**Kick-off: survey drone with a suspended metal detector**

Our crews search fields for buried ordnance with carts, and much of that land is too soft or too dangerous to walk. We'll build our own multirotor drone with a pulsed metal detector hung under it, 50 a year. It's a premium tool: reliability comes before price, but tooling must earn its place.

**Detector**
- Lowest winding 1,000 x 500 mm, as on our carts, so that data compare. Readings at two heights, to judge depth.
- Survey at 1 m/s with the lowest coil 0.4 to 1.1 m above ground.
- Hanging still, that coil is at least 1 m below every motor, battery and circuit board. No metal on the coils except their conductors.
- In flight the load may swing 25 degrees fore and aft without its suspension touching the undercarriage.

**Flight**
- Take-off mass at most 20 kg, all included. Thrust at least 1.5 times weight.
- Hover for 0.23 h on 2,200 W at 44.4 V nominal, which suits our chargers.
- No battery above 100 Wh, so that spares can fly with the crew. Losing one flight battery must leave power to hover and land.
- Heading must not depend on a compass, as the ground holds steel.

**Field use**
- Without its coils, the aircraft travels upright in a van bay 0.8 m wide, deep and high.
- A crew changes a motor or an arm without opening the body.
- Coils lie in wet grass and dust. We don't fly in rain.

**Maker**
A small machining, sheet-metal and powder-printing shop. It can't make or cut carbon laminate, though it can buy tube, and its deburring tumbler is too small for large plates and cases.

# The design

## What the brief comes down to

I design for 16.7 kg: 9.5 kg of aircraft, 6.8 kg of detector, 0.4 kg of computer and altimeter. That is 164 N. Three cases size the structure:

- full thrust, 50 N per rotor
- standing, 82 N per leg
- a 3 g landing, about 250 N per leg

## How many rotors, and how they fold

A 21-inch propeller (533 mm) keeps hover power low.

| Choice | Effect | Verdict |
|---|---|---|
| Four rotors | 164 / 4 = 41 N each in hover, of 50 N | too little left for control |
| **Six rotors** | 27 N each in hover | chosen |
| Eight rotors | same tip gap needs arms about 580 mm from hinge to rotor; the hinge is 508 mm high | folded arms hit the ground |
| Rigid arms | 1.66 m across | won't enter the van bay |
| **Arms folding down** | about 0.62 m across, blades folded along the arms | chosen |
| Fixed legs | a cord meets the 548 mm skids at about 17 degrees of swing | fails 25 degrees |
| Fixed legs, 380 mm skids | clear the cords | lose nearly a third of the standing base |
| **Retracting legs** | skids swing out under the side arms | chosen |

Neighbouring propellers pass with about 27 mm between tips. Each rotor leans 3 degrees sideways, alternately. In hover that adds 27 N x sin 3° x 0.565 m = 0.8 N m of yaw torque, as much again as the propeller's own drag.

## Rotor drive

With 65% rotor efficiency assumed, 27 N needs about 300 W at 3,600 rpm, or 0.8 N m. Full thrust needs about 740 W at 4,900 rpm, or 1.4 N m. At the mass tallied below, hover takes 0.8 x 18.9 / 16.7 = 0.91 N m. A 6010 outrunner lasts at only 0.8 N m, so I take a 6015, whose stator is 15 mm high instead of 10. At the same current density in the copper that gives 0.8 x 15 / 10 = 1.2 N m; as the longer stator cools less well, I count on 1.1 N m lasting, and 1.8 N m peak. Each motor weighs about 80 g more for it. It drives directly. Two 688 bearings carry the 8 mm shaft; its head takes the thrust from the bell, and an end screw passes it to the lower bearing.

## Arm, hinge and lock

The arm is bought 25 x 22 mm carbon tube. At the root's mouth, 50 N x 367 mm / 614 mm³ = 30 MPa. Thrust presses the root's tail on its bracket with about 50 x 409 / 38 = 540 N at its top edge, so in steady flight the quarter-turn lock is unloaded; at rest it carries the arm's weight.

Eight disc springs press the root between fibre washers with 600 N. The resulting 2.1 N m of drag is a little below the arm's own moment when level, about 2.4 N m. Over the whole fold it takes up 3.4 J against the arm's 2.8 J, so a released arm sinks but doesn't slam down.

## Legs that hold without the servo

Standing, a leg's moment is 82 N x 143 mm = 11.7 N m. With the leg down, the crank lies 6 degrees past dead centre on a hardened pin, so this load stays out of the servo's gears. Lifting a leg takes about 0.7 N m; the servo is rated at 1.1 N m and stalls at 3.2. Its 115 degrees take about 2 s. The 24 x 22 mm strut sees 82 x 124 / 399 = 25 MPa at the head's mouth, and 250 x 124 / 399 = 78 MPa in the 3 g landing.

## Six packs under 100 Wh

Hover for 0.23 h at 2,200 W uses 506 Wh. Six packs of 22.2 V and 4.5 Ah hold 99.9 Wh each, 600 Wh in all, so 16% stays in reserve. They form three strings of two, each with a 50 A fuse. If a pack fails, its string drops out and the other two carry 25 A each in hover. Six more packs would add 3.6 kg and break the 20 kg limit.

## Coils without metal

The bottom frame is 1-inch PVC pipe in bought solvent-weld fittings, poured full of foam. The upper frame is 12 mm glass-fibre tube in printed corners, filled with resin. Each winding is a limp multi-core cable that goes once round, its cores spliced in series. Screws, glands and shackles are plastic.

Four 650 mm cords carry the upper frame and four of 800 mm the bottom one, which then hangs about 1 m below the skids.

The console, with transmitter, receiver and a metal screen between them, hangs about 300 mm below the hub's heavy currents.

## Pieces, materials and processes

| Pieces | Material | Process, and what it asks |
|---|---|---|
| Hub plates, antenna bridge | 6061, 2 mm | laser; too large to tumble, so edges need breaking by hand |
| Hinge brackets, roots, leg beams and heads | 6061 | milled; threads and cross holes cut in jigs |
| Motor bases, bells, controller covers | 6061 | turned, then drilled or milled |
| Motor shafts | stainless 303 | turned |
| Propeller yokes | 7075 | milled, posts in one piece |
| Mounts, bays, packs, cover, collars, locks | PA12 | powder printing; no tooling at 50 sets a year |
| Blades, 300 of each hand a year | PA6-GF30 | moulded; the one place where I plan tooling, for strength and repeatable shape |
| Console tub and lid | 5052, 1.5 mm | laser and brake; edges broken by hand; conductive coat |
| Coil pipes | PVC | sawn, drilled |

Bought: tubes (the carbon ones cut, drilled and notched by the supplier), motor kits, speed controllers, servos, batteries, satellite receivers, radios, altimeter, connectors and cords.

## Leads through the hinges

Each arm has a power pair and a signal lead. They are tied down in the hub, then loop behind the hinge to allow the fold. Their plugs are at the speed controller and pass the arm's bores. Slack coiled in the tube lets the controller hang 30 mm below its pod for plugging.

## Assembly and service

1. Brackets, leg beams, legs, rails and distribution board go on the lower plate.
2. The arms are pinned in, their leads pushed through and plugged.
3. Bays, upper plate with avionics, locks, cover and antennas follow.
4. The console hangs from the rails. Coils, propellers and packs come last.

With the packs on both sides of an arm out, keys reach its hinge screw and nut through the bays. Undoing four shackles and the coil plug takes the coils off.

## Check against the brief

| Target | Verdict |
|---|---|
| 1,000 x 500 mm winding, two heights | met; frames about 0.83 m apart |
| 1 m/s, coil 0.4 to 1.1 m up | to be tested; the radar altimeter looks down through the open frames |
| Lowest coil 1 m below electrics | met, about 1.15 m below the console |
| No metal but conductors | open: the slit screens round two windings are metal too, and the buyer must say whether they count as conductors |
| 25 degree swing | met with legs raised only: the skids then lie about 570 mm out to each side, the cords about 240 mm |
| 20 kg | met at 16.7 kg, but not shown at the tallied mass: 20 - 18.9 = 1.1 kg is too little to trust an estimate; to be slimmed and weighed |
| Thrust 1.5 x weight | 297 / 164 = 1.8 on paper, or 297 / 185 = 1.6 at 18.9 kg; to be tested |
| 0.23 h, 2,200 W, 44.4 V | met on paper at 16.7 kg, but missed at the 18.9 kg tallied below; to be tested |
| Batteries up to 100 Wh | met: 99.9 Wh, and 90 Wh for the detector |
| One pack lost | met on paper: 25 A per string, or about 30 A at 18.9 kg, through 50 A fuses |
| Heading without compass | two satellite antennas 270 mm apart; accuracy to be tested |
| Folded, 0.8 m each way | met: 0.62 m wide, less in depth, 0.73 m high |
| Motor or arm changed, body closed | met: the hinge screw's 12.5 mm springs pass the bays' 13.5 mm holes, and the motor's screws lie behind the controller cover |
| Wet grass, dust | frames filled, console gasketed; to be tested |
| Cost | not costed; the blade moulds must be priced against bought blades |

Weak spots, all still open:

- **Mass.** A tally of the pieces, with aluminium plates, comes nearer 18.9 kg. That would cut hover to about 11.5 minutes, so weight comes off before release: 18.9 - 16.7 = 2.2 kg. The PVC bottom frame and the milled hinge and leg parts weigh only about 1.8 + 1.5 = 3.3 kg, so slimming them alone won't do. Thin glass-fibre tube must replace the PVC, the hub plates, console and printed cases must be slimmed too, and mass and strength worked out again.
- **Blade roots.** Full thrust bends them to about 65 MPa before centrifugal relief. Fatigue and centrifugal pull at the eye, with its 6.2 mm hole, must be worked out and the root thickened if they ask it. They need a spin test.
- **Upper coil.** It hangs only about 0.33 m below the console, so its noise must be measured.
- **Snags.** The cords have no release, and a 90 N jolt on one would pull its arm's lock with about 400 N, or 40 MPa in the nylon lip. Before release, the cords and the coil cable must each be made to part well below 90 N, yet not in the jolts of flight, which would drop the coils; tests must set the load.
- **Motors.** Only bearing shields and varnish protect them, and cooling air enters through open holes in the controller covers. A dust test must show whether these need mesh.

None of the changes due before release is in the model yet: it still has the PVC bottom frame, the unslimmed hinge and leg parts, hub plates, console and printed cases, and cords and a coil cable that aren't made to part.

design.py (build123d, millimetres) builds the pieces and their assembly, and ends with product, the parts list, where each made piece names the folder of its shop programs. Its other words: bodies: what moves as one, the first standing still; joins: how the copies of a body hold; joints: a tree, each at 0 in the pose drawn; stops: copies that meet at the end of a range; loops: pins that close a linkage; followers: pushed along until they touch; springs: their two ends; cables: drawn only; order: each copy with the way it comes from, and how far; show: about six seconds of the product at work; yearly: how many are made in a year; spec: the ratings, loads, sizes and flows of such a product; drives: what moves each axis; tools: tool points with their payload; balances: it walks, flies, swims or balances. Part 1 of 5:

FILE: design.py
"""Six-rotor survey aircraft with a pulsed metal detector hung on cords. The nose points to -x."""
import math

from build123d import *


# ---- Screw sizes
PITCH = {2.5: 0.45, 3: 0.5, 4: 0.7, 5: 0.8}
CLEAR = {3: 3.4, 4: 4.5, 5: 5.5}
TAPPING_CLEAR, TAPPING_PILOT = 3.2, 2.3
CLINCH_HOLE = {3: 4.2, 5: 6.4}
GROMMETS = {12: (8, 16), 20: (15, 25)}  # by the panel's hole: bore, flange
LEAD_IN, PRESS, PLAY = 0.4, 0.02, 0.04
EDGE_BREAK = 0.3
BEARING_PRESS, SHAFT_PRESS, PRINT_PLAY = 0.01, 0.04, 0.3
PLUGS = {"Power": (10.2, 5.2), "Phase": (13.3, 5.2), "Signal": (7, 3.5), "Lamp": (4.5, 3.5)}  # XT30, MR30 and two small keyed plugs: width and height
PLUG_NOSE, PLUG_GRIP, PLUG_WALL = 5, 6, 0.8

# ---- Hub
ARM_BEARINGS = [30 + 60 * k for k in range(6)]
BAY_BEARINGS = [60 * k for k in range(6)]
PLATE_T = 2
HUB_Z, HUB_GAP = 498, 48  # top of the lower plate; room between the plates
DECK_Z = HUB_Z + HUB_GAP + PLATE_T
PLATE_TIP_W, PLATE_CORNER, UPPER_TIP_R = 52, 3, 159.5
LOWER_WINDOW = (118, 44, 40)  # radius, length, width
SPACER_D, SPACER_R, SPACER_TURN, SPACER_THREAD, SPACER_EDGE = 6, 72, 10.5, 8, 0.3
BOARD_D, BOARD_T, BOARD_RISE, BOARD_SCREW_R = 124, 1.6, 10, 30
STANDOFF_D, TERMINAL_R, POLE_Y, DATA_PLUG, BUS_PLUG, UNIT_PLUG_Y = 4.2, 52, 6, (35, 18), (24, -30), 4  # plugs: radius and bearing
WAY_D, AIR_WAY_R = 20, 84  # cable ways
DECK_WAYS, FLOOR_WAYS = [(0, 46), (0, -46), (58, 0), (0, AIR_WAY_R), (0, -AIR_WAY_R)], [(67, 0), (-67, 0)]
LEAD_D, SIGNAL_D, LEAD_TIE_R, LEAD_TIE, SLACK_AT, SLACK_R = 3.5, 2.5, 86, (2.5, 1), (112, 23), 20  # each arm's leads are tied down, then make a loop
AERIAL_AT, AERIAL_L, SMA_D = (146, -29), 150, 6.35  # beside each leg, in an SMA bulkhead socket

# ---- Arm hinge
HINGE_R, HINGE_H, DIHEDRAL, FOLD = 168, 10, 8, 90
SIDE_FOLD = 88  # a side arm stops on the leg
BRACKET_BACK, BRACKET_FACE, BRACKET_W, BRACKET_SLOT, BRACKET_SLOT_Y = -26, -8, 42, 34, 1
BRACKET_SCREW_X, BRACKET_SCREW_Y, BRACKET_THREAD = -17, 14.5, 10
BRACKET_DOWEL, BRACKET_DOWEL_Y, DOWEL_HOLE, DOWEL_PROUD = (3, 8), 8, 3.1, 1.8  # two dowels set each bracket on the lower plate
BRACKET_WINDOW, BRACKET_WINDOW_Z, BRACKET_WINDOW_R = (20, 26), 25, 5.5  # cable way
PIVOT_D, BUSH_D, BUSH_L, BUSH_FLANGE = 6, 8, 6, 12
ROOT_W, ROOT_LUG_R, ROOT_TOP, ROOT_HEEL = 30, 7.5, 38, 12
# Eight disc springs under the hinge screw's head press a flanged steel sleeve, and so the root, between two fibre washers.
# A flat keeps the sleeve from turning: 600 N give 2.1 N m of drag, 3.4 J over the fold against the 2.8 J of an arm that is let go.
HINGE_SCREW_L, DRAG_WASHER, DRAG_BUSH_L, DISC_STACK, SLEEVE_EDGE = 50, (8.2, 15, 1), 8, (6.2, 12.5, 6.4), 0.2
SLEEVE_FLANGE, SLEEVE_FLAT, SLEEVE_Y = (19, 1.5), -BRACKET_FACE - 0.1, ROOT_W / 2 + DRAG_WASHER[2]
HINGE_SLEEVE_L = HINGE_SCREW_L - BRACKET_W / 2 - SLEEVE_Y - DISC_STACK[2]
ROOT_BLOCK, ROOT_END, ROOT_SLEEVE_D, ROOT_FLOOR, ROOT_PIN_X = 22, 42, 29.6, 7, 16
TUBE_RISE, WIRE_RISE, WIRE_WAY = 20, 19, 14  # tube and wires above the pivot; the bore whose rubber sleeve passes the leads' plugs
ARM_D, ARM_BORE, ARM_L, BOND = 25, 22, 360, 0.1
ROOT_SCREW, KEY_W, KEY_L = 2.5, 4, 8  # pins the tube; keys that clock motor mount and skid tee
LOWER_TIP_R = HINGE_R - (ROOT_LUG_R - HINGE_H * math.sin(math.radians(DIHEDRAL))) / math.cos(math.radians(DIHEDRAL))  # the folded root's stop
CATCH_D, CATCH_L, CATCH_X, CATCH_Z = 5, 20, -3.5, 27  # steel pin behind the lock's lip, from the pivot
LOCK_R = HINGE_R + BRACKET_SCREW_X
LOCK_H, LOCK_REACH, LOCK_W, LOCK_TAIL_W, LOCK_CLEAR = 18, 21, 21, 9, 3
LOCK_GROOVE, LOCK_RAMP, LOCK_BOSS_D, LOCK_SEAT = (10, 16, 7.6), 12, 18, 8  # inner and outer radius, height; where the ramps begin
LOCK_SCREW_L, LOCK_HOLE = 12, 6.5  # the shoulder passes the upper plate with room, and seats on the bracket
LOCK_TURN, LOCK_TRACK_R, LOCK_PEG = 90, 6.4, (120, 30, 3)  # a peg in a slot of the plate ends the turn: first bearing, arc, width
DETENT_D, DETENT_BEARING, DETENT_LIFT, DETENT_HOLE = 3, -45, 0.4, 2.1  # a ball under the knob clicks into the plate, locked and open

# ---- Motor mount
MOTOR_REACH, MOTOR_ROLL = 409, 3
POD_D, POD_WALL, POD_LOW, POD_TOP, POD_DECK = 71, 2.5, -13, 6, 4.5
POD_SCREW_R, POD_BOSS_D = 30.5, 6.6
SLEEVE_D, SLEEVE_END = 32, -88
SLEEVE_FLOOR = ROOT_FLOOR + ARM_L - MOTOR_REACH
CLAMP_XS, CLAMP_Z, CLAMP_W, SLIT, CLAMP_WASHER = (-81, -59), -19.5, 13, 1.5, (3.2, 9, 0.8)  # at 0.4 N m the washers press the nylon with 12 MPa
MOUNT_PIN_X, MOUNT_PIN_L, MOUNT_PIN_BOSS, INSERT = -70, 6, 9, (4, 4)  # a screw in a brass insert pins the mount to its tube
MOUNT_PIN_Z = ARM_BORE / 2 + MOUNT_PIN_L
LAMP = (6, 12, 9)
ESC_D, ESC_T, COVER_T, COVER_PAD, COVER_DROP = 52, 5, 2.5, 1, 30  # the leads let the cover hang this far below the pod, to be plugged
ESC_SOCKETS = {"Power": (-8, 0, -1), "Phase": (2, 14, 1), "Signal": (-8, -12, -1), "Lamp": (-12, 12, -1)}  # each mouth's x and y, and the way it faces along x
POD_WAY, POD_WAY_Z, PHASE_WAY = 13, -4.5, (15, 9)  # the power plug passes from the tube, the phase plug through the deck
INLET_D, INLET_R, INLETS, DECK_VENT_D = 5, 30, 24, 9  # cooling air passes cover, controller and deck into the motor
LIMITER, MOTOR_PILOT = (3.4, 5, 8), (13, 0.8)  # steel sleeves under the motor screws: bore, outside, flange; the pilot's bore and height

# ---- Motor: 6015 outrunner on two 688 bearings
BEARING_BORE, BEARING_D, BEARING_W, BEARING_RING = 8, 16, 5, 10.6
BASE_D, BASE_T, BASE_SHOULDER_D, BASE_BOSS_D, BASE_H, BASE_BORE = 66, 3.5, 26, 22, 22.5, 14
BASE_SCREW_R, BASE_VENT_R, BASE_VENT_D, LOWER_BEARING_Z = 16, 25, 10, 1
STATOR_D, STATOR_Z, STATOR_H, STATOR_TEETH, COIL_END = 60, 7, 15, 24, 2.3
MAGNET_BORE, MAGNET_D, MAGNET_Z, MAGNET_H, MAGNETS = 60.6, 65, 6, 17, 28
BELL_D, BELL_BORE, BELL_LOW, BELL_FLOOR, BELL_RIM, BELL_TOP, BELL_SEAT_D = 68, 65.1, 4.5, 25, 28, 31, 32
BELL_WINDOW_R, BELL_WINDOW = 23.5, (11, 16)
SHAFT_HEAD_D, SHAFT_HEAD_H, SHAFT_THREAD = 12, 2, 11

# ---- Propeller, 21 x 7 inch
BLADE_PIVOT, YOKE_T, YOKE_HUB_R, YOKE_END_R, YOKE_SCREW_Y = 20, 5, 15, 9, 10.5
POST_D, WASHER_T, WAVE_GAP, BLADE_T, BLADE_EYE_R = 6, 0.5, 0.6, 4.5, 9
POST_H = WASHER_T + BLADE_T + WAVE_GAP
STRAP_W, STRAP_T, FOLD_AHEAD, FOLD_BACK = 14, 2, 125, 99
BLADE_ROWS = [  # station, leading edge, chord, pitch angle, thickness
    (8, 9, 18, 0, 4.5), (16, 9.5, 21, 4, 4.5), (26, 11.5, 31, 12, 4.5), (38, 14, 45, 18, 4.5), (52, 15, 55, 19, 4.5), (70, 15, 55, 17, 4.3),
    (95, 14, 50, 14, 3.9), (125, 12.5, 44, 11.5, 3.2), (160, 10.5, 37, 9.5, 2.6), (195, 8.5, 30, 8, 2.1), (222, 7, 23, 7, 1.8), (238, 5, 18, 6, 1.6), (246.5, 2, 13, 6, 1.3)]
BLADE_CAMBER, BLADE_STEPS, BLADE_NOSE = 0.055, [0, 0.07, 0.17, 0.35, 0.56, 0.78, 1], 0.4  # the round nose, as a share of the thickness
BLADE_TAIL = (0.9, 1.2)  # the thinnest trailing edge that fills, at the tip and at the steep root
ROTOR_PHASES = [135, 340, 322, 263, 224, 354]

# ---- Battery bays and packs
BAY_R, BAY_L, BAY_W, BAY_WALL = 86, 96, 82, 2
BAY_HOOD_X, BAY_HOOD_W, BAY_MOUTH_W = 68.5, 106, 88
BAY_BOSS_X, BAY_BOSS_Y, BAY_BOSS_D, BAY_PEG_D = 14, 44.5, 7.4, 4
LATCH_W, LATCH_X, LATCH_BARB, LATCH_END, KEY_HOLE_D = 20, 90, 1.3, 132, 13.5  # key holes lie on the arms' pivots
PACK_W, PACK_H, PACK_X, PACK_L, PACK_WALL, PACK_FLOOR, PACK_FACE = 77.4, 43.6, 2.5, 104, 1.6, 2.4, 10
PACK_Z = BAY_WALL + PACK_H / 2
PACK_KEY, PACK_KEY_PLAY = (4, 2.2), 0.5  # a rib in one upper corner of the bay lets a pack in one way only
CELLS, CELLS_X = (89, 72, 36.5), 12  # with 3 mm above them to swell
CARRIER_L, CARRIER_FLOOR, PACK_LIP, LEAD_NOTCH = 4, 1.2, 2.5, (27.5, (-16, 7.5))  # the board's carrier shuts the cells in; the leads pass beyond this y, at these heights
CONTACTS, CONTACT_FLANGE, CONTACT_SCREW_Y, CONTACT_SINK, CONTACT_PAD = (26, 14), (42, 1.5), 17, 2.5, (47, 19, 10.5)
BLADE_CONTACT, CONTACT_L, DATA_PINS, GUIDE_POST = (1.2, 8), 8, [(-2, 4, 1.5), (2, 4, 1.5)], (0, -3, 4)  # pins and post: y, z, diameter
PACK_CARD, PACK_CARD_X, PACK_CARD_SCREWS, FACE_FLOOR = (70, 36), 0.5, [(-29.5, 11.5), (29.5, 11.5)], 7.5
PACK_CARD_PADS = {"cells": (-30, -11), "outlet": (13, -11), "taps": (-31.5, 0.5), "data": (32, -3)}
BUTTON_Y, BUTTON_D, SWITCH_H, LAMP_YS, LAMP_WINDOW = 18, 10, 1.5, [-21.5 + 8 * k for k in range(4)], (5, 3)

# ---- Cover, masts and antennas
COVER_ROWS = [(0, 130), (12, 124), (24, 111), (35, 89), (43, 56)]  # height, radius to the corners
COVER_WALL, COVER_SCREW_R, COVER_SCOOP = 2, 122, (97, 44, 17)  # scoop: radius of its back, half width, height
COVER_RELIEF = (7, 3)  # in the rim, over the head of each bay screw: diameter, height
MASTS = [(-130, 0), (93, 54), (93, -54)]
MAST_D, MAST_TOP, FOOT_D, FOOT_NECK_D, FOOT_H, FOOT_SOCKET = 6, 688, 12, 10, 36, 18
# The compasses keep their heading: a dowel clocks each foot, a cross screw the mast, a rib the seat and its lead's boss the puck.
FOOT_DOWEL, FOOT_DOWEL_X, MAST_SCREW, MAST_SCREW_Z, MAST_SLOT, PUCK_BOSS = (2, 6), 3.75, 2.5, 32, (2, 3), (5, 10)
PUCK_D, PUCK_H, SEAT_H, SEAT_FLOOR, SEAT_SOCKET, PUCK_LEAD = 62, 9, 4, 2.5, 10, 9
BRIDGE_POSTS = [(x, y) for x in (-20, 20) for y in (-62, 62)]
BRIDGE_Z, BRIDGE_PAD, BRIDGE_W, BRIDGE_WAY, BRIDGE_WAY_D = DECK_Z + HUB_GAP, (66, 140), 34, (0, 66), 12
ANTENNA_Y, ANTENNA_D, ANTENNA_H = 135, 82, 22
ANTENNA_POST_D, ANTENNA_POST_L, ANTENNA_POST_R, ANTENNA_STUD, STUD_RELIEF = 5, 105, 29, 6, (2.3, 1.5)
RECEIVER, DATALINK = (64, 104, 20), (74, 46, 14)
CONTROLLER, INERTIAL, RADIO, POWER_UNIT, COMPUTER = (42, 64, 20), (34, 26, 20), (38, 76, 21), (51, 34, 14), (69, 109, 34)
COMPUTER_X, COMPUTER_SCREWS = 115, [(x, y) for x in (-15, 15) for y in (-28, 28)]
CONTROLLER_SOCKETS = [((-10, 0, CONTROLLER[2]), (0, 0, 1), (1, 0, 0)), *(((15, side * CONTROLLER[1] / 2, 10), (0, side, 0), (1, 0, 0)) for side in (1, -1)),
                      ((0, 20, CONTROLLER[2]), (0, 0, 1), (0, 1, 0))]  # for three pucks and the heading receiver: mouth, its way out, the plug's thin way
RECEIVER_SOCKET_Z, COAX_X, COAX_PLUG = 12, 14, (8, 12)  # the antennas' leads end in SMA plugs: diameter and length

# ---- Legs: x runs outward, y along the pivot
LEG_BEARINGS = [90, 270]
LEG_R, LEG_Z, LEG_SPLAY, LEG_SWING = 112, 454, 18, 80
LEVER_L, LINK_L, LINK_W, LINK_T, LINK_PIN_L = 26, 50, 12, 5, 16
FORK_SLOT, FORK_FACE, FORK_SEAT, CRANK_SLOT_X = 5.6, 10, 15.8, 6  # the link lies in a fork at each end, so its screws are in double shear
LEVER_ANGLE = 90 - LEG_SWING / 2
LEVER_REACH, CRANK_Z = LEVER_L * math.cos(math.radians(LEVER_ANGLE)), LEG_Z + LEVER_L * math.sin(math.radians(LEVER_ANGLE))
CRANK_THROW, CRANK_PAST = 22, 6  # with the leg down the crank lies past dead centre, and the ground's load presses it on its stop
LINK_SLOPE = math.degrees(math.asin(CRANK_THROW * math.sin(math.radians(CRANK_PAST)) / LINK_L))
CRANK_R = LEG_R + LEVER_REACH - CRANK_THROW * math.cos(math.radians(CRANK_PAST)) - LINK_L * math.cos(math.radians(LINK_SLOPE))
RAISED_SPAN = LEG_R - LEVER_REACH - CRANK_R
CRANK_SWEEP = round(CRANK_PAST + math.degrees(math.acos((CRANK_THROW**2 + RAISED_SPAN**2 - LINK_L**2) / (2 * CRANK_THROW * RAISED_SPAN))))
CRANK_T, CRANK_HUB_D, CRANK_HUB_L, CRANK_BOSS_R, CRANK_END_R = 25.3, 10, 7.8, 8, 6
CRANK_SHAFT_D, CRANK_SHAFT_L, CRANK_JOURNAL_L, STOP_D, STOP_L, STOP_ANGLE, KEY_WAY_D = 13, 5.3, 7.2, 4, 16, 66, 12
SPLINE_D, SPLINE_ROOT, SPLINE_TEETH, SPLINE_L, CRANK_SINK, CRANK_SINK_D = 5.9, 5.4, 25, 3.5, 19.5, 6  # standard servo spline, 25 teeth
BEAM_Y, BEAM_T, BEAM_END, BEAM_NOSE_R, BEAM_LOW = 16.5, 6, 146, 12, 462  # two beams run under the hub from leg to leg
BEAM_SCREWS, BEAM_THREAD, BEAM_WINDOW, BEAM_WINDOW_X = (66, 122), 8, (52, 18), -14
BULKHEAD_R, BULKHEAD_T, BULKHEAD_W, BULKHEAD_EARS, BULKHEAD_WINDOW, BULKHEAD_SCREW_Y = 138, 6, 28, (48, 6), (16, 28), 10  # ties the beams' ends to both plates
ANCHOR, ANCHOR_D = (140, 479), 4  # the spring's pin
SERVO_SCREWS, SERVO_SPACER = [(x, z) for x in (-34.85, 14.65) for z in (-5, 5)], 10
HEAD_W, HEAD_NOSE_R, HEAD_BLOCK, HEAD_END, HEAD_FLOOR, HEAD_STEP, HEAD_PIN_Z, LEVER_END_R = 30.6, 11, -26, -62, -13, 7, -20, 6
STRUT_D, STRUT_BORE, SKID_D, SKID_BORE, SKID_L = 24, 22, 16, 14, 540
CAP_D, CAP_L, CAP_END = 26, 30, 4
LEG_L = (LEG_Z - CAP_D / 2) / math.cos(math.radians(LEG_SPLAY))
TEE_D, TEE_L, TEE_SOCKET_D, TEE_H, TEE_FLOOR, TEE_SCREW = 23, 70, 30, 48, 12, (-19, 36)
TEE_LUG, TEE_BOSS, TEE_NUT = 7, 3, (7.2, 3.5)  # half width; under the wing screw; the nut's pocket, across flats and deep
SPRING_COLLAR, SPRING_D, SPRING_WIRE, SPRING_COILS, SPRING_FREE = 150, 8, 1, 88, 100

# ---- Payload rails and console
RAIL_D, RAIL_BORE, RAIL_Y, RAIL_Z, RAIL_FROM, RAIL_TO = 12, 10, 77.5, 444, -118, 142  # 12 mm rails at 155 mm centres
HANGER_X, HANGER_W, HANGER_T, HANGER_LOW, HANGER_SLIT, HANGER_SCREW_Y, HANGER_CLAMP_Z = 110, 20, 8, -17, 2.5, 6, -11.5
HANGER_SLOT, HANGER_SLOT_Z = (8, 26), 24
CONSOLE_X, CONSOLE_Z, CONSOLE = 11, 185, (244, 127, 66.5)
SHEET_T, BEND_R, CORNER_RELIEF, LID_SKIRT, LID_HOLE = 1.5, 1.5, 1.5, 44, 6
SEAM, LID_END, GASKET, GASKET_GAP = 0.5, 12, (9, 3), 2  # the tub's lapped corners and their reliefs are filled with sealant
STAY_W, STAY_T, STAY_MID, STAY_TOP_X, STAY_FOOT_X, STAY_DROP, STAY_BOLT_Z, STAY_WASHER = 18, 3, -6, 90, 58, 12, 36, (5.3, 15, 1)
STAY_Y = CONSOLE[1] / 2 + SHEET_T
STAY_RISE = RAIL_Z - STAY_DROP - CONSOLE_Z - STAY_BOLT_Z
STAY_L = math.hypot(STAY_TOP_X - STAY_FOOT_X, STAY_RISE)
STAY_BOLT_XS = [STAY_MID + side * STAY_FOOT_X - CONSOLE_X for side in (-1, 1)]
RAIL_CLAMP_W, RAIL_CLAMP_R = 14, 9.5
CARD, CARD_XS, CARD_SCREWS, CARD_RISE = (90, 100), (-56, 56), [(x, y) for x in (-40, 40) for y in (-45, 45)], 8
EARTH_SCREW = CARD_SCREWS[1]  # beside the coils' input and the screen's foot, the receiver's ground meets the case
TRANSMITTER_PLUGS, RECEIVER_PLUGS = [(-33, -8), (-33, 26), (36, 0)], [(-36, 0), (-20, 36), (20, -36)]  # battery, coil, link; link, coils, data
SCREEN, SCREEN_FOOT, SCREEN_X, SCREEN_SCREWS = (118, 58), 17, -8, [(10.5, -40), (10.5, 40)]
PANEL_Z, COIL_SOCKET_Y, DATA_SOCKET_Y, BATTERY_SOCKET_Y, SWITCH_Y, FUSE_AT = 30, 40, -40, 12, -13, (-2, 47)
COIL_SOCKET_D, SOCKET_D, SWITCH_D, FUSE_D = 21, 16, 6, 12  # SP21 and GX16 sockets, M6 switch, M12 fuse holder
BATTERY, BATTERY_X, TIE_XS, TIE_W, TIE_T = (146, 70, 38), -22, (-56, 22), 4.8, 1.2
ALTIMETER, ALTIMETER_XS, ALTIMETER_DROP = (76, 57, 17), (72, 164), 19

# ---- Coils and cords
COLLAR_W, COLLAR_WALL, COLLAR_LUG, COLLAR_SCREW_L, EYE_R, EYE_BAR, EYE_RISE = 12, 3.5, 6.5, 13, 8, 2.5, 5
ARM_COLLAR_X, CORD_D, LOOP_R, SPLICE = 310, 6, 7, (10, 45)
SHACKLE_D, SHACKLE_W, SHACKLE_L, SHACKLE_LEANS = 5, 10, 20, (50, 0, -50, -60)  # four shackles take the coils off the aircraft: wire and pin, room inside, lean as they lie
UPPER_CORD_L, LOWER_CORD_L = 650, 800  # loop to loop, four of each
# Every screw, gland and shackle on the coils is plastic, or the detector would read it
COIL_L, COIL_W, PIPE_D, PIPE_WALL = 1000, 500, 33.4, 2.5  # 1 inch PVC pipe, SDR 13.5, in solvent-weld fittings
PIPE_BORE = PIPE_D - 2 * PIPE_WALL
FITTING_D, FITTING_BODY_D, ELBOW_R, ELBOW_L, TEE_RUN, TEE_STOP, TEE_BRANCH = 47, 43, 26, 50, 48, 26, 52
HOOD_AT, HOOD, HOOD_WALL, HOOD_WAY = 83, (56, 33, 48), 3, 24  # from the far tee, over a hole in the cross pipe
GLANDS = {"Coil": (11, 16, 22), "Lead": (-14, 12, 17)}  # in the hood's roof: x, thread (pitch 1.5), its nut's flats
GLAND_H, GLAND_THREAD, GLAND_NUT_H, GUARD_H, COIL_CABLE_D, UPPER_LEAD_D = 22, 8, 5, 80, 6.5, 4
# Each winding is a limp bundle of cores that goes once round its frame; at its two ends the cores are spliced in series.
# Foam discs hold the bottom two in place until the frame is poured full of rigid foam
TRANSMIT_D, TRANSMIT_Z, RECEIVE_D, RECEIVE_Z = 10, -5, 7, 7
TRANSMIT_END, RECEIVE_END, WINDING_TURN, WINDING_TOP = (4, 5.2, 18), (-5.5, 3.8, 10), 12, 24  # where the ends rise in the hood: x, y, bend radius
FOAM_T, FOAM_W, FOAM_PITCH, POUR_D = 8, 19, 224, 8
UPPER_L, UPPER_W, ROD_D, ROD_BORE = 988, 488, 12, 9
CORNER_D, CORNER_SOCKET_D, CORNER_R, CORNER_L, JUNCTION_D, UPPER_COLLAR_X, COMPENSATE_D = 20, 18, 8, 24, 44, 450, 5
JUNCTION_ROOM, JUNCTION_CAP, COMPENSATE_END = 24, (30, 2.5), 7
TIE_SHARE = 0.45  # the coil cable is tied to the cord that it crosses, this far down it, so that its slack stays above the bottom coil
UPPER_AT, UPPER_TURN, BOTTOM_AT, BOTTOM_TURN = (17, -197), -2, (-288, -870), -6

UP, DOWN = (Align.CENTER, Align.CENTER, Align.MIN), (Align.CENTER, Align.CENTER, Align.MAX)
X, Y, Z = Vector(1, 0, 0), Vector(0, 1, 0), Vector(0, 0, 1)
CUT = Mode.SUBTRACT


# ---- Features, laid into the part that is being built
def boss(d, length, at=(0, 0, 0), along=Z, mode=Mode.ADD):
    with Locations(Plane(at, z_dir=along)):
        Cylinder(d / 2, length, align=UP, mode=mode)


def bore(d, depth, at=(0, 0, 0), along=Z):
    boss(d, depth, at, along, CUT)


def tapped(m, depth, at, along):
    """A blind thread, and the tap drill's hole three pitches beyond it."""
    bore(m, depth, at, along)
    bore(m - PITCH[m], depth + 3 * PITCH[m], at, along)


def lead_in(d, at, along):
    with Locations(Plane(at, z_dir=along)):
        Cone(d / 2 + LEAD_IN, d / 2, LEAD_IN, align=UP, mode=CUT)


def slab(xs, ys, zs, mode=Mode.ADD):
    with Locations(tuple(sum(span) / 2 for span in (xs, ys, zs))):
        Box(*(abs(b - a) for a, b in (xs, ys, zs)), mode=mode)


def window(size, middle=0):
    """The span of a printed opening that takes this size."""
    return (middle - (size + PRINT_PLAY) / 2, middle + (size + PRINT_PLAY) / 2)


def plug_nose(kind, mouth, mode=Mode.ADD):
    """The keyed nose of a plug, behind a socket's mouth; cut, it is the socket, which grips it."""
    with BuildSketch() as nose:
        Rectangle(*(size - 2 * PLUG_WALL - PRESS * (mode == CUT) for size in PLUGS[kind]))
        chamfer(nose.vertices().group_by(Axis.X)[-1], PLUG_WALL)
    extrude(mouth * nose.sketch, -PLUG_NOSE, mode=mode)


def lying(at, along, up=Z):
    return Location(Plane(at, x_dir=up.cross(along), z_dir=along))


def turned(points):
    """Revolves a list of (radius, height) about z."""
    with BuildSketch(Plane.XZ) as half:
        Polygon(*points, align=None)
    revolve(half.sketch, Axis.Z)


def polar(r, angle, x=0, y=0):
    return (x + r * math.cos(math.radians(angle)), y + r * math.sin(math.radians(angle)))


def ring_of(r, count, first=0):
    return [polar(r, first + 360 * k / count) for k in range(count)]


def turn_point(point, angle):
    return polar(math.hypot(*point), angle + math.degrees(math.atan2(point[1], point[0])))


def belt(*discs):
    """The outline of a band stretched anticlockwise round discs (x, y, radius); radius 0 is a corner."""
    touches = []
    for (x0, y0, r0), (x1, y1, r1) in zip(discs, discs[1:] + discs[:1]):
        out = math.degrees(math.atan2(y1 - y0, x1 - x0) - math.acos((r0 - r1) / math.hypot(x1 - x0, y1 - y0)))
        touches.append((polar(r0, out, x0, y0), polar(r1, out, x1, y1), out))
    with BuildSketch() as outline:
        with BuildLine():
            for (x, y, r), (_, arrives, before), (leaves, ends, after) in zip(discs, touches[-1:] + touches[:-1], touches):
                if r:
                    ThreePointArc(arrives, polar(r, before + (after - before) % 360 / 2, x, y), leaves)
                Line(leaves, ends)
        make_face()
    return outline.sketch


# ---- Hub
BRACKET_SCREWS = [turn_point((LOCK_R, side * BRACKET_SCREW_Y), a) for a in ARM_BEARINGS for side in (-1, 1)]
BRACKET_DOWELS = [turn_point((LOCK_R, side * BRACKET_DOWEL_Y), a) for a in ARM_BEARINGS for side in (-1, 1)]
BAY_BOSSES = [turn_point((BAY_R + BAY_BOSS_X, side * BAY_BOSS_Y), a) for a in BAY_BEARINGS for side in (-1, 1)]
SPACERS = [polar(SPACER_R, a + SPACER_TURN) for a in ARM_BEARINGS]
BOARD_SCREWS = ring_of(BOARD_SCREW_R, 3)
BEAM_MID = BEAM_Y + BEAM_T / 2
BEAM_HOLES, BULKHEAD_FEET, BULKHEAD_HEADS = ([turn_point((x, side * y), a) for a in LEG_BEARINGS for side in (-1, 1) for x in xs]
                                             for xs, y in ((BEAM_SCREWS, BEAM_MID), ([BULKHEAD_R], BEAM_MID), ([BULKHEAD_R], BULKHEAD_SCREW_Y)))
AERIALS = [turn_point(AERIAL_AT, a) for a in LEG_BEARINGS]
LEAD_TIE_Y = LEAD_D + 0.2 + LEAD_TIE[1] / 2
HANGERS = [(x, y) for y in (RAIL_Y, -RAIL_Y) for x in (-HANGER_X, HANGER_X)]
HANGER_SCREWS = [(x, y + side * HANGER_SCREW_Y) for x, y in HANGERS for side in (-1, 1)]
COVER_SCREWS = ring_of(COVER_SCREW_R, 6, 30)
LOCK_SCREWS = ring_of(LOCK_R, 6, 30)
DETENTS = [turn_point(polar(LOCK_TRACK_R, DETENT_BEARING + turn, LOCK_R), a) for a in ARM_BEARINGS for turn in (0, LOCK_TURN)]
FEET = [Pos(x, y, DECK_Z) * Rot(0, 0, 180 * (y > 0)) for x, y in MASTS]  # their cross screws face outward
FOOT_DOWELS = [tuple((foot * Pos(FOOT_DOWEL_X, 0)).position)[:2] for foot in FEET]


def holes(d, places):
    with Locations(*places):
        Circle(d / 2, mode=CUT)


def lock_track(turn=0, play=0):
    """The peg under an arm's lock; with the lock's turn, the slot that it runs in."""
    first, arc, wide = LOCK_PEG
    with BuildSketch() as track:
        SlotArc(Edge.make_circle(LOCK_TRACK_R, start_angle=first, end_angle=first + arc + turn), wide + play)
    return track.sketch


def hub_outline(tip):
    with BuildSketch() as outline:
        Polygon(*(turn_point((tip, side * PLATE_TIP_W / 2), a) for a in ARM_BEARINGS for side in (-1, 1)), align=None)
        fillet(outline.vertices(), PLATE_CORNER)
        holes(CLEAR[4], BRACKET_SCREWS)
        holes(CLEAR[3], SPACERS)
    return outline.sketch


def make_lower_plate():
    with BuildPart() as plate:
        with BuildSketch():
            add(hub_outline(LOWER_TIP_R))
            holes(BAY_PEG_D + 0.5, BAY_BOSSES)
            holes(STANDOFF_D, BOARD_SCREWS)
            holes(DOWEL_HOLE, BRACKET_DOWELS)
            holes(CLEAR[3], BEAM_HOLES + BULKHEAD_FEET + HANGER_SCREWS + [(COMPUTER_X + x, y) for x, y in COMPUTER_SCREWS])
            holes(CLEAR[3], [turn_point((LEAD_TIE_R, side * LEAD_TIE_Y), a) for a in ARM_BEARINGS for side in (-1, 1)])
            holes(6.5, AERIALS)
            with PolarLocations(LOWER_WINDOW[0], 6):
                RectangleRounded(*LOWER_WINDOW[1:], 8, mode=CUT)
            holes(WAY_D, FLOOR_WAYS)
        extrude(amount=PLATE_T)
    return plate.part


def make_upper_plate():
    with BuildPart() as plate:
        with BuildSketch():
            add(hub_outline(UPPER_TIP_R))
            holes(TAPPING_CLEAR, BAY_BOSSES)
            holes(CLEAR[3], BRIDGE_POSTS + BULKHEAD_HEADS + MASTS)
            holes(DETENT_HOLE, DETENTS + FOOT_DOWELS)
            with PolarLocations(LOCK_R, 6, ARM_BEARINGS[0]):
                add(lock_track(LOCK_TURN, PRINT_PLAY), mode=CUT)
            holes(LOCK_HOLE, LOCK_SCREWS)
            holes(CLINCH_HOLE[3], COVER_SCREWS)
            holes(WAY_D, DECK_WAYS)
        extrude(amount=PLATE_T)
    return plate.part


def make_spacer():
    with BuildPart() as spacer:
        boss(SPACER_D, HUB_GAP)
        chamfer(spacer.edges().filter_by(GeomType.CIRCLE), SPACER_EDGE)
        tapped(3, SPACER_THREAD, (0, 0, 0), Z)
        tapped(3, SPACER_THREAD, (0, 0, HUB_GAP), -Z)
    return spacer.part


def make_distribution_board():
    with BuildPart() as board:
        with BuildSketch():
            Circle(BOARD_D / 2)
            holes(3.2, BOARD_SCREWS + [turn_point((TERMINAL_R, side * POLE_Y), a) for a in BAY_BEARINGS for side in (-1, 1)])
        extrude(amount=BOARD_T)
    return board.part


def make_lead_tie():
    wide, thick = LEAD_TIE
    top = LEAD_D + SIGNAL_D
    with BuildPart() as tie:
        with BuildSketch(Plane.YZ), Locations((0, (top - PLATE_T) / 2)):
            RectangleRounded(2 * LEAD_TIE_Y + thick, top + PLATE_T + 2 * thick, thick)
            Rectangle(2 * LEAD_TIE_Y - thick, top + PLATE_T, mode=CUT)
        extrude(amount=wide / 2, both=True)
        slab((-2.2, 2.2), (-2.2, 2.2), (top, top + 3.5))
    return tie.part


def make_aerial_socket():
    """z = 0 is the plate's upper face."""
    with BuildPart() as socket:
        with BuildSketch():
            RegularPolygon(4, 6, major_radius=False)
        extrude(amount=2)
        boss(4.5, 11)
        boss(SMA_D, 11, along=-Z)
    return socket.part


def make_aerial():
    with BuildPart() as aerial:
        turned([(0, 6), (SMA_D / 2, 6), (SMA_D / 2, 0), (4.75, 0), (4.75, 14), (4, 14), (4, 16), (5, 16), (5, 40), (4, AERIAL_L - 2), (2.5, AERIAL_L), (0, AERIAL_L)])
    return aerial.part


# ---- Arm hinge
def bracket_profile():
    return belt((BRACKET_BACK, 0, 0), (0, HINGE_H, HINGE_H), (BRACKET_FACE, HUB_GAP, 0), (BRACKET_BACK, HUB_GAP, 0))


def bracket_window(less=0):
    with BuildSketch(Plane.YZ.offset(BRACKET_BACK)) as opening:
        with Locations((0, BRACKET_WINDOW_Z)):
            RectangleRounded(*(size - 2 * less for size in BRACKET_WINDOW), BRACKET_WINDOW_R - less)
    return opening.sketch


def make_bracket_grommet():
    with BuildPart() as grommet:
        extrude(bracket_window(), BRACKET_FACE - BRACKET_BACK)
        extrude(bracket_window(1), BRACKET_FACE - BRACKET_BACK, mode=CUT)
    return grommet.part


def make_hinge_bracket():
    with BuildPart() as bracket:
        extrude(Plane.XZ * bracket_profile(), BRACKET_W / 2, both=True)
        slab((BRACKET_FACE, HINGE_H + 1), (BRACKET_SLOT_Y - BRACKET_SLOT / 2, BRACKET_SLOT_Y + BRACKET_SLOT / 2), (-1, HUB_GAP + 1), CUT)
        extrude(bracket_window(), BRACKET_FACE - BRACKET_BACK, mode=CUT)
        bore(PIVOT_D, BRACKET_W, (0, BRACKET_W / 2, HINGE_H), -Y)
        bore(BUSH_D, BRACKET_W / 2, (0, BRACKET_W / 2, HINGE_H), -Y)  # the sleeve slides in this lug
        lead_in(BUSH_D, (0, BRACKET_W / 2, HINGE_H), -Y)
        for y in (-BRACKET_SCREW_Y, BRACKET_SCREW_Y):
            tapped(4, BRACKET_THREAD, (BRACKET_SCREW_X, y, 0), Z)
            tapped(4, BRACKET_THREAD, (BRACKET_SCREW_X, y, HUB_GAP), -Z)
        for y in (-BRACKET_DOWEL_Y, BRACKET_DOWEL_Y):
            bore(BRACKET_DOWEL[0] - PRESS, BRACKET_DOWEL[1], (BRACKET_SCREW_X, y, 0))
        bore(5, HUB_GAP - BRACKET_WINDOW_Z, (BRACKET_SCREW_X, 0, HUB_GAP), -Z)  # M5 for the lock
    return bracket.part


def make_hinge_sleeve():
    """The flange's flat lies on the floor of the bracket's fork."""
    d, thick = SLEEVE_FLANGE
    with BuildPart() as sleeve:
        boss(BUSH_D - PLAY, HINGE_SLEEVE_L)
        chamfer(sleeve.edges().group_by(Axis.Z)[-1], SLEEVE_EDGE)
        boss(d, thick)
        slab((-d, -SLEEVE_FLAT), (-d, d), (0, thick), CUT)
        bore(PIVOT_D, HINGE_SLEEVE_L)
    return sleeve.part


def root_profile():
    """The root from the side. Its tail stands upright when the arm is up, and bears on the bracket."""
    tail = lambda z: ((BRACKET_FACE + z * math.sin(math.radians(DIHEDRAL))) / math.cos(math.radians(DIHEDRAL)), z, 0)
    low, high = TUBE_RISE - ROOT_W / 2, TUBE_RISE + ROOT_W / 2
    return belt((0, 0, ROOT_LUG_R), (ROOT_HEEL, -ROOT_LUG_R, 0), (ROOT_BLOCK, low - 4, 0), (ROOT_BLOCK, high + 1, 0), (ROOT_HEEL, ROOT_TOP, 0), tail(ROOT_TOP), tail(ROOT_HEEL))


CATCH = Rot(0, DIHEDRAL, 0) * Pos(CATCH_X, 0, CATCH_Z)  # the pin's foot, in the root


def make_arm_root():
    with BuildPart() as root:
        extrude(Plane.XZ * root_profile(), ROOT_W / 2, both=True)
        boss(ROOT_SLEEVE_D, ROOT_END - ROOT_BLOCK, (ROOT_BLOCK, 0, TUBE_RISE), X)
        bore(ARM_D + BOND, ROOT_END - ROOT_FLOOR, (ROOT_END, 0, TUBE_RISE), -X)
        lead_in(ARM_D + BOND, (ROOT_END, 0, TUBE_RISE), -X)
        bore(WIRE_WAY, 2 * ROOT_END, (ROOT_END, 0, WIRE_RISE), -X)
        bore(BUSH_D, ROOT_W, (0, ROOT_W / 2, 0), -Y)
        for side in (-1, 1):
            lead_in(BUSH_D, (0, side * ROOT_W / 2, 0), -side * Y)
        bore(ROOT_SCREW, ROOT_W, (ROOT_PIN_X, ROOT_W / 2, TUBE_RISE), -Y)  # M2.5
        bore(CATCH_D - PRESS, 2 * CATCH_L, (CATCH * Pos(0, 0, -3)).position, Plane(CATCH).z_dir)
    return root.part


def make_arm_lock():
    inner, outer, height = LOCK_GROOVE
    with BuildPart() as lock:
        with BuildSketch(Plane.XY.offset(LOCK_CLEAR)) as plan:
            Polygon((-LOCK_REACH, -LOCK_TAIL_W / 2), (LOCK_REACH, -LOCK_W / 2), (LOCK_REACH, LOCK_W / 2), (-LOCK_REACH, LOCK_TAIL_W / 2), align=None)
            Circle(LOCK_REACH - 0.1, mode=Mode.INTERSECT)
            fillet([v for v in plan.vertices() if abs(v.Y) > 1], 2.5)
        extrude(amount=LOCK_H - LOCK_CLEAR)
        fillet(lock.edges().group_by(Axis.Z)[-1], 1.5)
        with BuildSketch():
            Circle(outer)
            for side, edge in ((1, Align.MIN), (-1, Align.MAX)):  # ramps at both ends of the lip draw the pin in
                Rectangle(outer, outer, rotation=side * LOCK_RAMP, align=(Align.MIN, edge))
            Circle(inner, mode=CUT)
        extrude(amount=height, mode=CUT)  # the catch pin runs in this groove
        boss(LOCK_BOSS_D, LOCK_H - 2)
        extrude(lock_track(), PLATE_T - 0.3, dir=-Z)
        bore(DETENT_D - PRESS, DETENT_D - DETENT_LIFT, (*polar(LOCK_TRACK_R, DETENT_BEARING), 0))
        bore(PIVOT_D + PRINT_PLAY, LOCK_H)
        bore(12.6, LOCK_H, (0, 0, LOCK_SEAT))
        for side, half in ((-1, 2), (1, 4)):
            slab((side * 9, side * 17), (-half, half), (LOCK_H - 4, LOCK_H), CUT)
    return lock.part


def make_tube(d, inside, length, pin=None, notches=()):
    """pin: the screw's size and its height; notches: their bearings, in the far end."""
    with BuildPart() as tube:
        boss(d, length)
        bore(inside, length)
        if pin:
            bore(pin[0] + 0.1, d, (0, -d / 2, pin[1]), Y)
        for bearing in notches:
            with Locations(Rot(0, 0, bearing) * Pos(d / 2, 0, length)):
                Box(d / 2, KEY_W + PRINT_PLAY, KEY_L + PRINT_PLAY, align=DOWN, mode=CUT)
    return tube.part


def make_arm_tube():
    """Either notch up rolls the motor one way or the other; in line with each, a hole takes the mount's pin."""
    bearings = (180 + MOTOR_ROLL, -MOTOR_ROLL)
    with BuildPart() as tube:
        add(make_tube(ARM_D, ARM_BORE, ARM_L, (ROOT_SCREW, ROOT_PIN_X - ROOT_FLOOR), bearings))
        for bearing in bearings:
            bore(DOWEL_HOLE, ARM_D, (0, 0, ARM_L + MOUNT_PIN_X - SLEEVE_FLOOR), Vector(*polar(1, bearing)))
    return tube.part


# ---- Motor mount
POD_SCREWS = ring_of(POD_SCREW_R, 3, 90)
BASE_SCREWS, BASE_VENTS = ring_of(BASE_SCREW_R, 4, 45), ring_of(BASE_VENT_R, 8)
POD_INLETS = [place for k, place in enumerate(ring_of(INLET_R, INLETS, 90)) if k % (INLETS // len(POD_SCREWS))]
LAMP_AT = (POD_D / 2 + 1 - LAMP[0] / 2, 0, POD_LOW + 2)
PHASE_VENT = BASE_VENTS[6]
ESC_MOUTHS = {kind: lying((x, y, ESC_T + PLUGS[kind][1] / 2), out * X) for kind, (x, y, out) in ESC_SOCKETS.items()}


def make_motor_mount():
    with BuildPart() as mount:
        boss(SLEEVE_D, SLEEVE_FLOOR - SLEEVE_END, (SLEEVE_END, 0, 0), X)
        chamfer(mount.edges().group_by(Axis.X)[0], 1)
        with BuildSketch(Plane.YZ.offset(SLEEVE_FLOOR)):
            Circle(SLEEVE_D / 2)
        with BuildSketch(Plane.YZ.offset(-26)):
            with Locations((0, (POD_LOW + POD_TOP) / 2)):
                Ellipse(20, (POD_TOP - POD_LOW) / 2 - 0.5)
        loft()
        boss(POD_D, POD_TOP - POD_LOW, (0, 0, POD_LOW))
        bore(POD_D + 0.6, SLEEVE_D, (0, 0, POD_TOP))
        bore(POD_D + 0.6, SLEEVE_D, (0, 0, POD_LOW), -Z)
        bore(POD_D - 2 * POD_WALL, POD_TOP - POD_DECK - POD_LOW, (0, 0, POD_LOW))
        with BuildSketch(Plane.XY.offset(POD_TOP)):
            with Locations(*BASE_VENTS):
                Circle(DECK_VENT_D / 2)
            with Locations(PHASE_VENT):
                RectangleRounded(*PHASE_WAY, 1)
        extrude(amount=-POD_DECK, mode=CUT)
        for x, y in POD_SCREWS:
            boss(POD_BOSS_D, POD_TOP - POD_LOW, (x, y, POD_LOW))
            bore(TAPPING_PILOT, 10, (x, y, POD_LOW))
        for x in CLAMP_XS:
            boss(9, CLAMP_W, (x, -CLAMP_W / 2, CLAMP_Z), Y)
            slab((x - 4.5, x + 4.5), (-CLAMP_W / 2, CLAMP_W / 2), (CLAMP_Z, -ARM_D / 2))
            bore(CLEAR[3], CLAMP_W, (x, -CLAMP_W / 2, CLAMP_Z), Y)
        boss(MOUNT_PIN_BOSS, MOUNT_PIN_Z, (MOUNT_PIN_X, 0, 0))
        bore(INSERT[0], MOUNT_PIN_Z, (MOUNT_PIN_X, 0, 0))
        bore(ARM_D + BOND, SLEEVE_FLOOR - SLEEVE_END, (SLEEVE_END, 0, 0), X)
        lead_in(ARM_D + BOND, (SLEEVE_END, 0, 0), X)
        slab((SLEEVE_FLOOR - KEY_L, SLEEVE_FLOOR), (-KEY_W / 2, KEY_W / 2), (ARM_BORE / 2 - 1, ARM_D / 2 + 1))
        slab((SLEEVE_END, SLEEVE_FLOOR - 6), (-SLIT / 2, SLIT / 2), (-SLEEVE_D, 0), CUT)
        bore(POD_WAY, 12, (SLEEVE_FLOOR, 0, POD_WAY_Z), X)
        for x, y in BASE_SCREWS:
            bore(LIMITER[1] + 0.1, POD_DECK, (x, y, POD_TOP), -Z)
        boss(BEARING_D - PRINT_PLAY, MOTOR_PILOT[1], (0, 0, POD_TOP))
        bore(MOTOR_PILOT[0], 2 * POD_DECK, (0, 0, POD_TOP - POD_DECK))  # room for the shaft's end screw
        slab((LAMP_AT[0] - LAMP[0] / 2, POD_D), window(LAMP[1]), (LAMP_AT[2], LAMP_AT[2] + LAMP[2] + PRINT_PLAY), CUT)
    return mount.part


COVER_PROFILE = [(0, 0), (POD_D / 2 - 1, 0), (POD_D / 2, 1), (POD_D / 2, COVER_T), (ESC_D / 2 + 1, COVER_T), (ESC_D / 2 + 1, COVER_T + COVER_PAD), (0, COVER_T + COVER_PAD)]


def make_controller_cover():
    with BuildPart() as cover:
        turned(COVER_PROFILE)
        for x, y in POD_SCREWS:
            bore(TAPPING_CLEAR, COVER_T, (x, y, 0))
        for x, y in POD_INLETS:
            bore(INLET_D, COVER_T, (x, y, 0))
    return cover.part


def make_speed_controller():
    with BuildPart() as unit:
        boss(ESC_D, ESC_T)
        for kind, mouth in ESC_MOUTHS.items():
            with Locations(mouth):
                Box(*PLUGS[kind], PLUG_NOSE + 2, align=DOWN)
            plug_nose(kind, mouth, CUT)
    return unit.part


# ---- Motor
def make_motor_base():
    seat, low, high = (BEARING_D - BEARING_PRESS) / 2, LOWER_BEARING_Z + BEARING_W, BASE_H - BEARING_W
    with BuildPart() as base:
        turned([(seat + LEAD_IN, 0), (BASE_D / 2, 0), (BASE_D / 2, BASE_T), (BASE_SHOULDER_D / 2, BASE_T), (BASE_SHOULDER_D / 2, STATOR_Z), (BASE_BOSS_D / 2, STATOR_Z),
                (BASE_BOSS_D / 2, BASE_H - LEAD_IN), (BASE_BOSS_D / 2 - LEAD_IN, BASE_H), (seat + LEAD_IN, BASE_H), (seat, BASE_H - LEAD_IN), (seat, high),
                (BASE_BORE / 2, high), (BASE_BORE / 2, low), (seat, low), (seat, LEAD_IN)])
        for x, y in BASE_SCREWS:
            bore(3, BASE_T, (x, y, 0))  # M3
        for x, y in BASE_VENTS:
            bore(BASE_VENT_D, BASE_T, (x, y, 0))
    return base.part

def make_stator():
    with BuildPart() as stator:
        with BuildSketch(Plane.XY.offset(STATOR_Z)):
            Circle(STATOR_D / 2)
            with PolarLocations(STATOR_D / 2 - 4, STATOR_TEETH, 180 / STATOR_TEETH):
                Rectangle(10, 1.4, mode=CUT)
            Circle(BASE_BOSS_D / 2 + 0.02, mode=CUT)
        extrude(amount=STATOR_H)
        with BuildSketch(Plane.XY.offset(STATOR_Z - COIL_END)):
            with PolarLocations(STATOR_D / 2 - 6, STATOR_TEETH):
                Rectangle(9, 3.6)
        extrude(amount=STATOR_H + 2 * COIL_END)
    return stator.part


def make_magnet_ring():
    with BuildPart() as ring:
        with BuildSketch(Plane.XY.offset(MAGNET_Z)):
            Circle(MAGNET_D / 2)
            Circle(MAGNET_BORE / 2, mode=CUT)
            with PolarLocations(MAGNET_BORE / 2, MAGNETS):
                Rectangle(2.6, 1.2, mode=CUT)
        extrude(amount=MAGNET_H)
    return ring.part


def bell_windows():
    with BuildSketch() as windows:
        with PolarLocations(BELL_WINDOW_R, 6):
            RectangleRounded(*BELL_WINDOW, 3.5)
    return windows.sketch


def make_motor_bell():
    with BuildPart() as bell:
        turned([(BEARING_BORE / 2, BELL_FLOOR), (BELL_BORE / 2, BELL_FLOOR), (BELL_BORE / 2, BELL_LOW + LEAD_IN), (BELL_BORE / 2 + LEAD_IN, BELL_LOW), (BELL_D / 2, BELL_LOW),
                (BELL_D / 2, BELL_RIM - 1), (BELL_D / 2 - 1, BELL_RIM), (BELL_SEAT_D / 2, BELL_TOP), (BEARING_BORE / 2 + LEAD_IN, BELL_TOP), (BEARING_BORE / 2, BELL_TOP - LEAD_IN)])
        extrude(Plane.XY.offset(BELL_FLOOR) * bell_windows(), BELL_TOP - BELL_FLOOR, mode=CUT)
        for side in (-1, 1):
            bore(3, BELL_TOP - BELL_FLOOR, (0, side * YOKE_SCREW_Y, BELL_FLOOR))  # M3
    return bell.part


JOURNAL_R, PRESS_R, PILOT_R, SHAFT_TOP = BEARING_BORE / 2, (BEARING_BORE + SHAFT_PRESS) / 2, SHAFT_HEAD_D / 2 - 0.02, BELL_TOP + SHAFT_HEAD_H
SHAFT_PROFILE = [(0, LOWER_BEARING_Z), (JOURNAL_R - LEAD_IN, LOWER_BEARING_Z), (JOURNAL_R, LOWER_BEARING_Z + LEAD_IN), (JOURNAL_R, BELL_FLOOR - 1), (PRESS_R, BELL_FLOOR), (PRESS_R, BELL_TOP),
                 (PILOT_R, BELL_TOP), (PILOT_R, SHAFT_TOP - LEAD_IN), (PILOT_R - LEAD_IN, SHAFT_TOP), (0, SHAFT_TOP)]


def make_motor_shaft():
    with BuildPart() as shaft:
        turned(SHAFT_PROFILE)
        tapped(4, SHAFT_THREAD, (0, 0, LOWER_BEARING_Z), Z)
    return shaft.part


# ---- Propeller
def yoke_outline():
    return belt((BLADE_PIVOT, 0, YOKE_END_R), (0, 0, YOKE_HUB_R), (-BLADE_PIVOT, 0, YOKE_END_R), (0, 0, YOKE_HUB_R))


def make_yoke():
    with BuildPart() as yoke:
        extrude(yoke_outline(), YOKE_T)
        bore(SHAFT_HEAD_D, YOKE_T)
        lead_in(SHAFT_HEAD_D, (0, 0, 0), Z)
        for side in (-1, 1):
            boss(POST_D, POST_H, (side * BLADE_PIVOT, 0, YOKE_T))
            bore(3, YOKE_T + POST_H, (side * BLADE_PIVOT, 0, 0))  # M3
            bore(CLEAR[3], YOKE_T, (0, side * YOKE_SCREW_Y, 0))
    return yoke.part


def make_blade_strap():
    with BuildPart() as strap:
        with BuildSketch():
            SlotCenterToCenter(2 * BLADE_PIVOT, STRAP_W)
            SlotOverall(20, 6, mode=CUT)
            holes(3.2, ring_of(BLADE_PIVOT, 2))
        extrude(amount=STRAP_T)
    return strap.part


def blade_growth(row):
    """From 0 at the flat root to 1 in the aerofoil."""
    return min((row[0] - BLADE_ROWS[0][0]) / 30, 1)


def blade_line(row, hand, side):
    """Points from the nose to the trailing edge: side 1 on the back, -1 on the face, 0 midway between."""
    x, lead, chord, pitch, thick = row
    grown, points = blade_growth(row), []
    tail = BLADE_TAIL[0] + (BLADE_TAIL[1] - BLADE_TAIL[0]) * min(1, max(0, (pitch - 7) / 7))
    for s in (0, 0.04, 0.14, 0.33, 0.55, 0.78, 1):
        land = thick + grown * ((1 - s) * BLADE_NOSE * thick + s * tail - thick)
        mean = chord * ((0.3 - s) * math.tan(math.radians(pitch)) + grown * BLADE_CAMBER * 4 * s * (1 - s))
        points.append((x, hand * (lead - s * chord), mean + side * (land + (thick - land) * 2.6 * math.sqrt(s) * (1 - s)) / 2))
    return points


def blade_section(row, hand):
    back, face = blade_line(row, hand, 1), blade_line(row, hand, -1)
    middle, half = (Vector(back[0]) + Vector(face[0])) / 2, (back[0][2] - face[0][2]) / 2
    nose = [middle + Vector(0, hand * blade_growth(row) * ahead, up) * half for ahead, up in ((0, -1), (0.53, -0.6), (0.75, 0), (0.53, 0.6), (0, 1))]
    return Wire([Edge.make_spline(back, parameters=BLADE_STEPS), Edge.make_line(back[-1], face[-1]), Edge.make_spline(face, parameters=BLADE_STEPS), Edge.make_spline(nose, parameters=[0, 0.25, 0.5, 0.75, 1])])


def make_blade(hand):
    """hand 1 lifts when it turns anticlockwise, seen from above; -1 is its mirror image."""
    with BuildPart() as blade:
        add(Solid.make_loft([blade_section(row, hand) for row in BLADE_ROWS]))
        with BuildSketch():
            Circle(BLADE_EYE_R)
            Rectangle(2 * BLADE_EYE_R, 2 * BLADE_EYE_R, align=(Align.MIN, Align.CENTER), mode=CUT)
            Rectangle(BLADE_ROWS[0][0], 2 * BLADE_EYE_R, align=(Align.MIN, Align.CENTER))
            Circle(POST_D / 2 + 0.1, mode=CUT)
        extrude(amount=BLADE_T / 2, both=True)
    return blade.part


def make_blade_ccw():
    return make_blade(1)


def make_blade_cw():
    return make_blade(-1)


# ---- Battery bays and packs
def contact_seat(face, out, z=0):
    """A pad behind a wall, into which a connector is sunk and screwed from its mating side."""
    wide, high, deep = CONTACT_PAD
    floor = face - out * (CONTACT_SINK + CONTACT_FLANGE[1])
    slab((face, floor - out * 1.5), (-wide / 2, wide / 2), (z - high / 2, z + high / 2))
    for side in (-1, 1):
        boss(6.5, deep, (face, side * CONTACT_SCREW_Y, z), -out * X)
    slab((face, face - out * deep), window(CONTACTS[0]), window(CONTACTS[1], z), CUT)
    slab((face, floor), window(CONTACT_FLANGE[0]), window(CONTACTS[1], z), CUT)
    for side in (-1, 1):
        bore(TAPPING_PILOT, 5.6, (floor, side * CONTACT_SCREW_Y, z), -out * X)
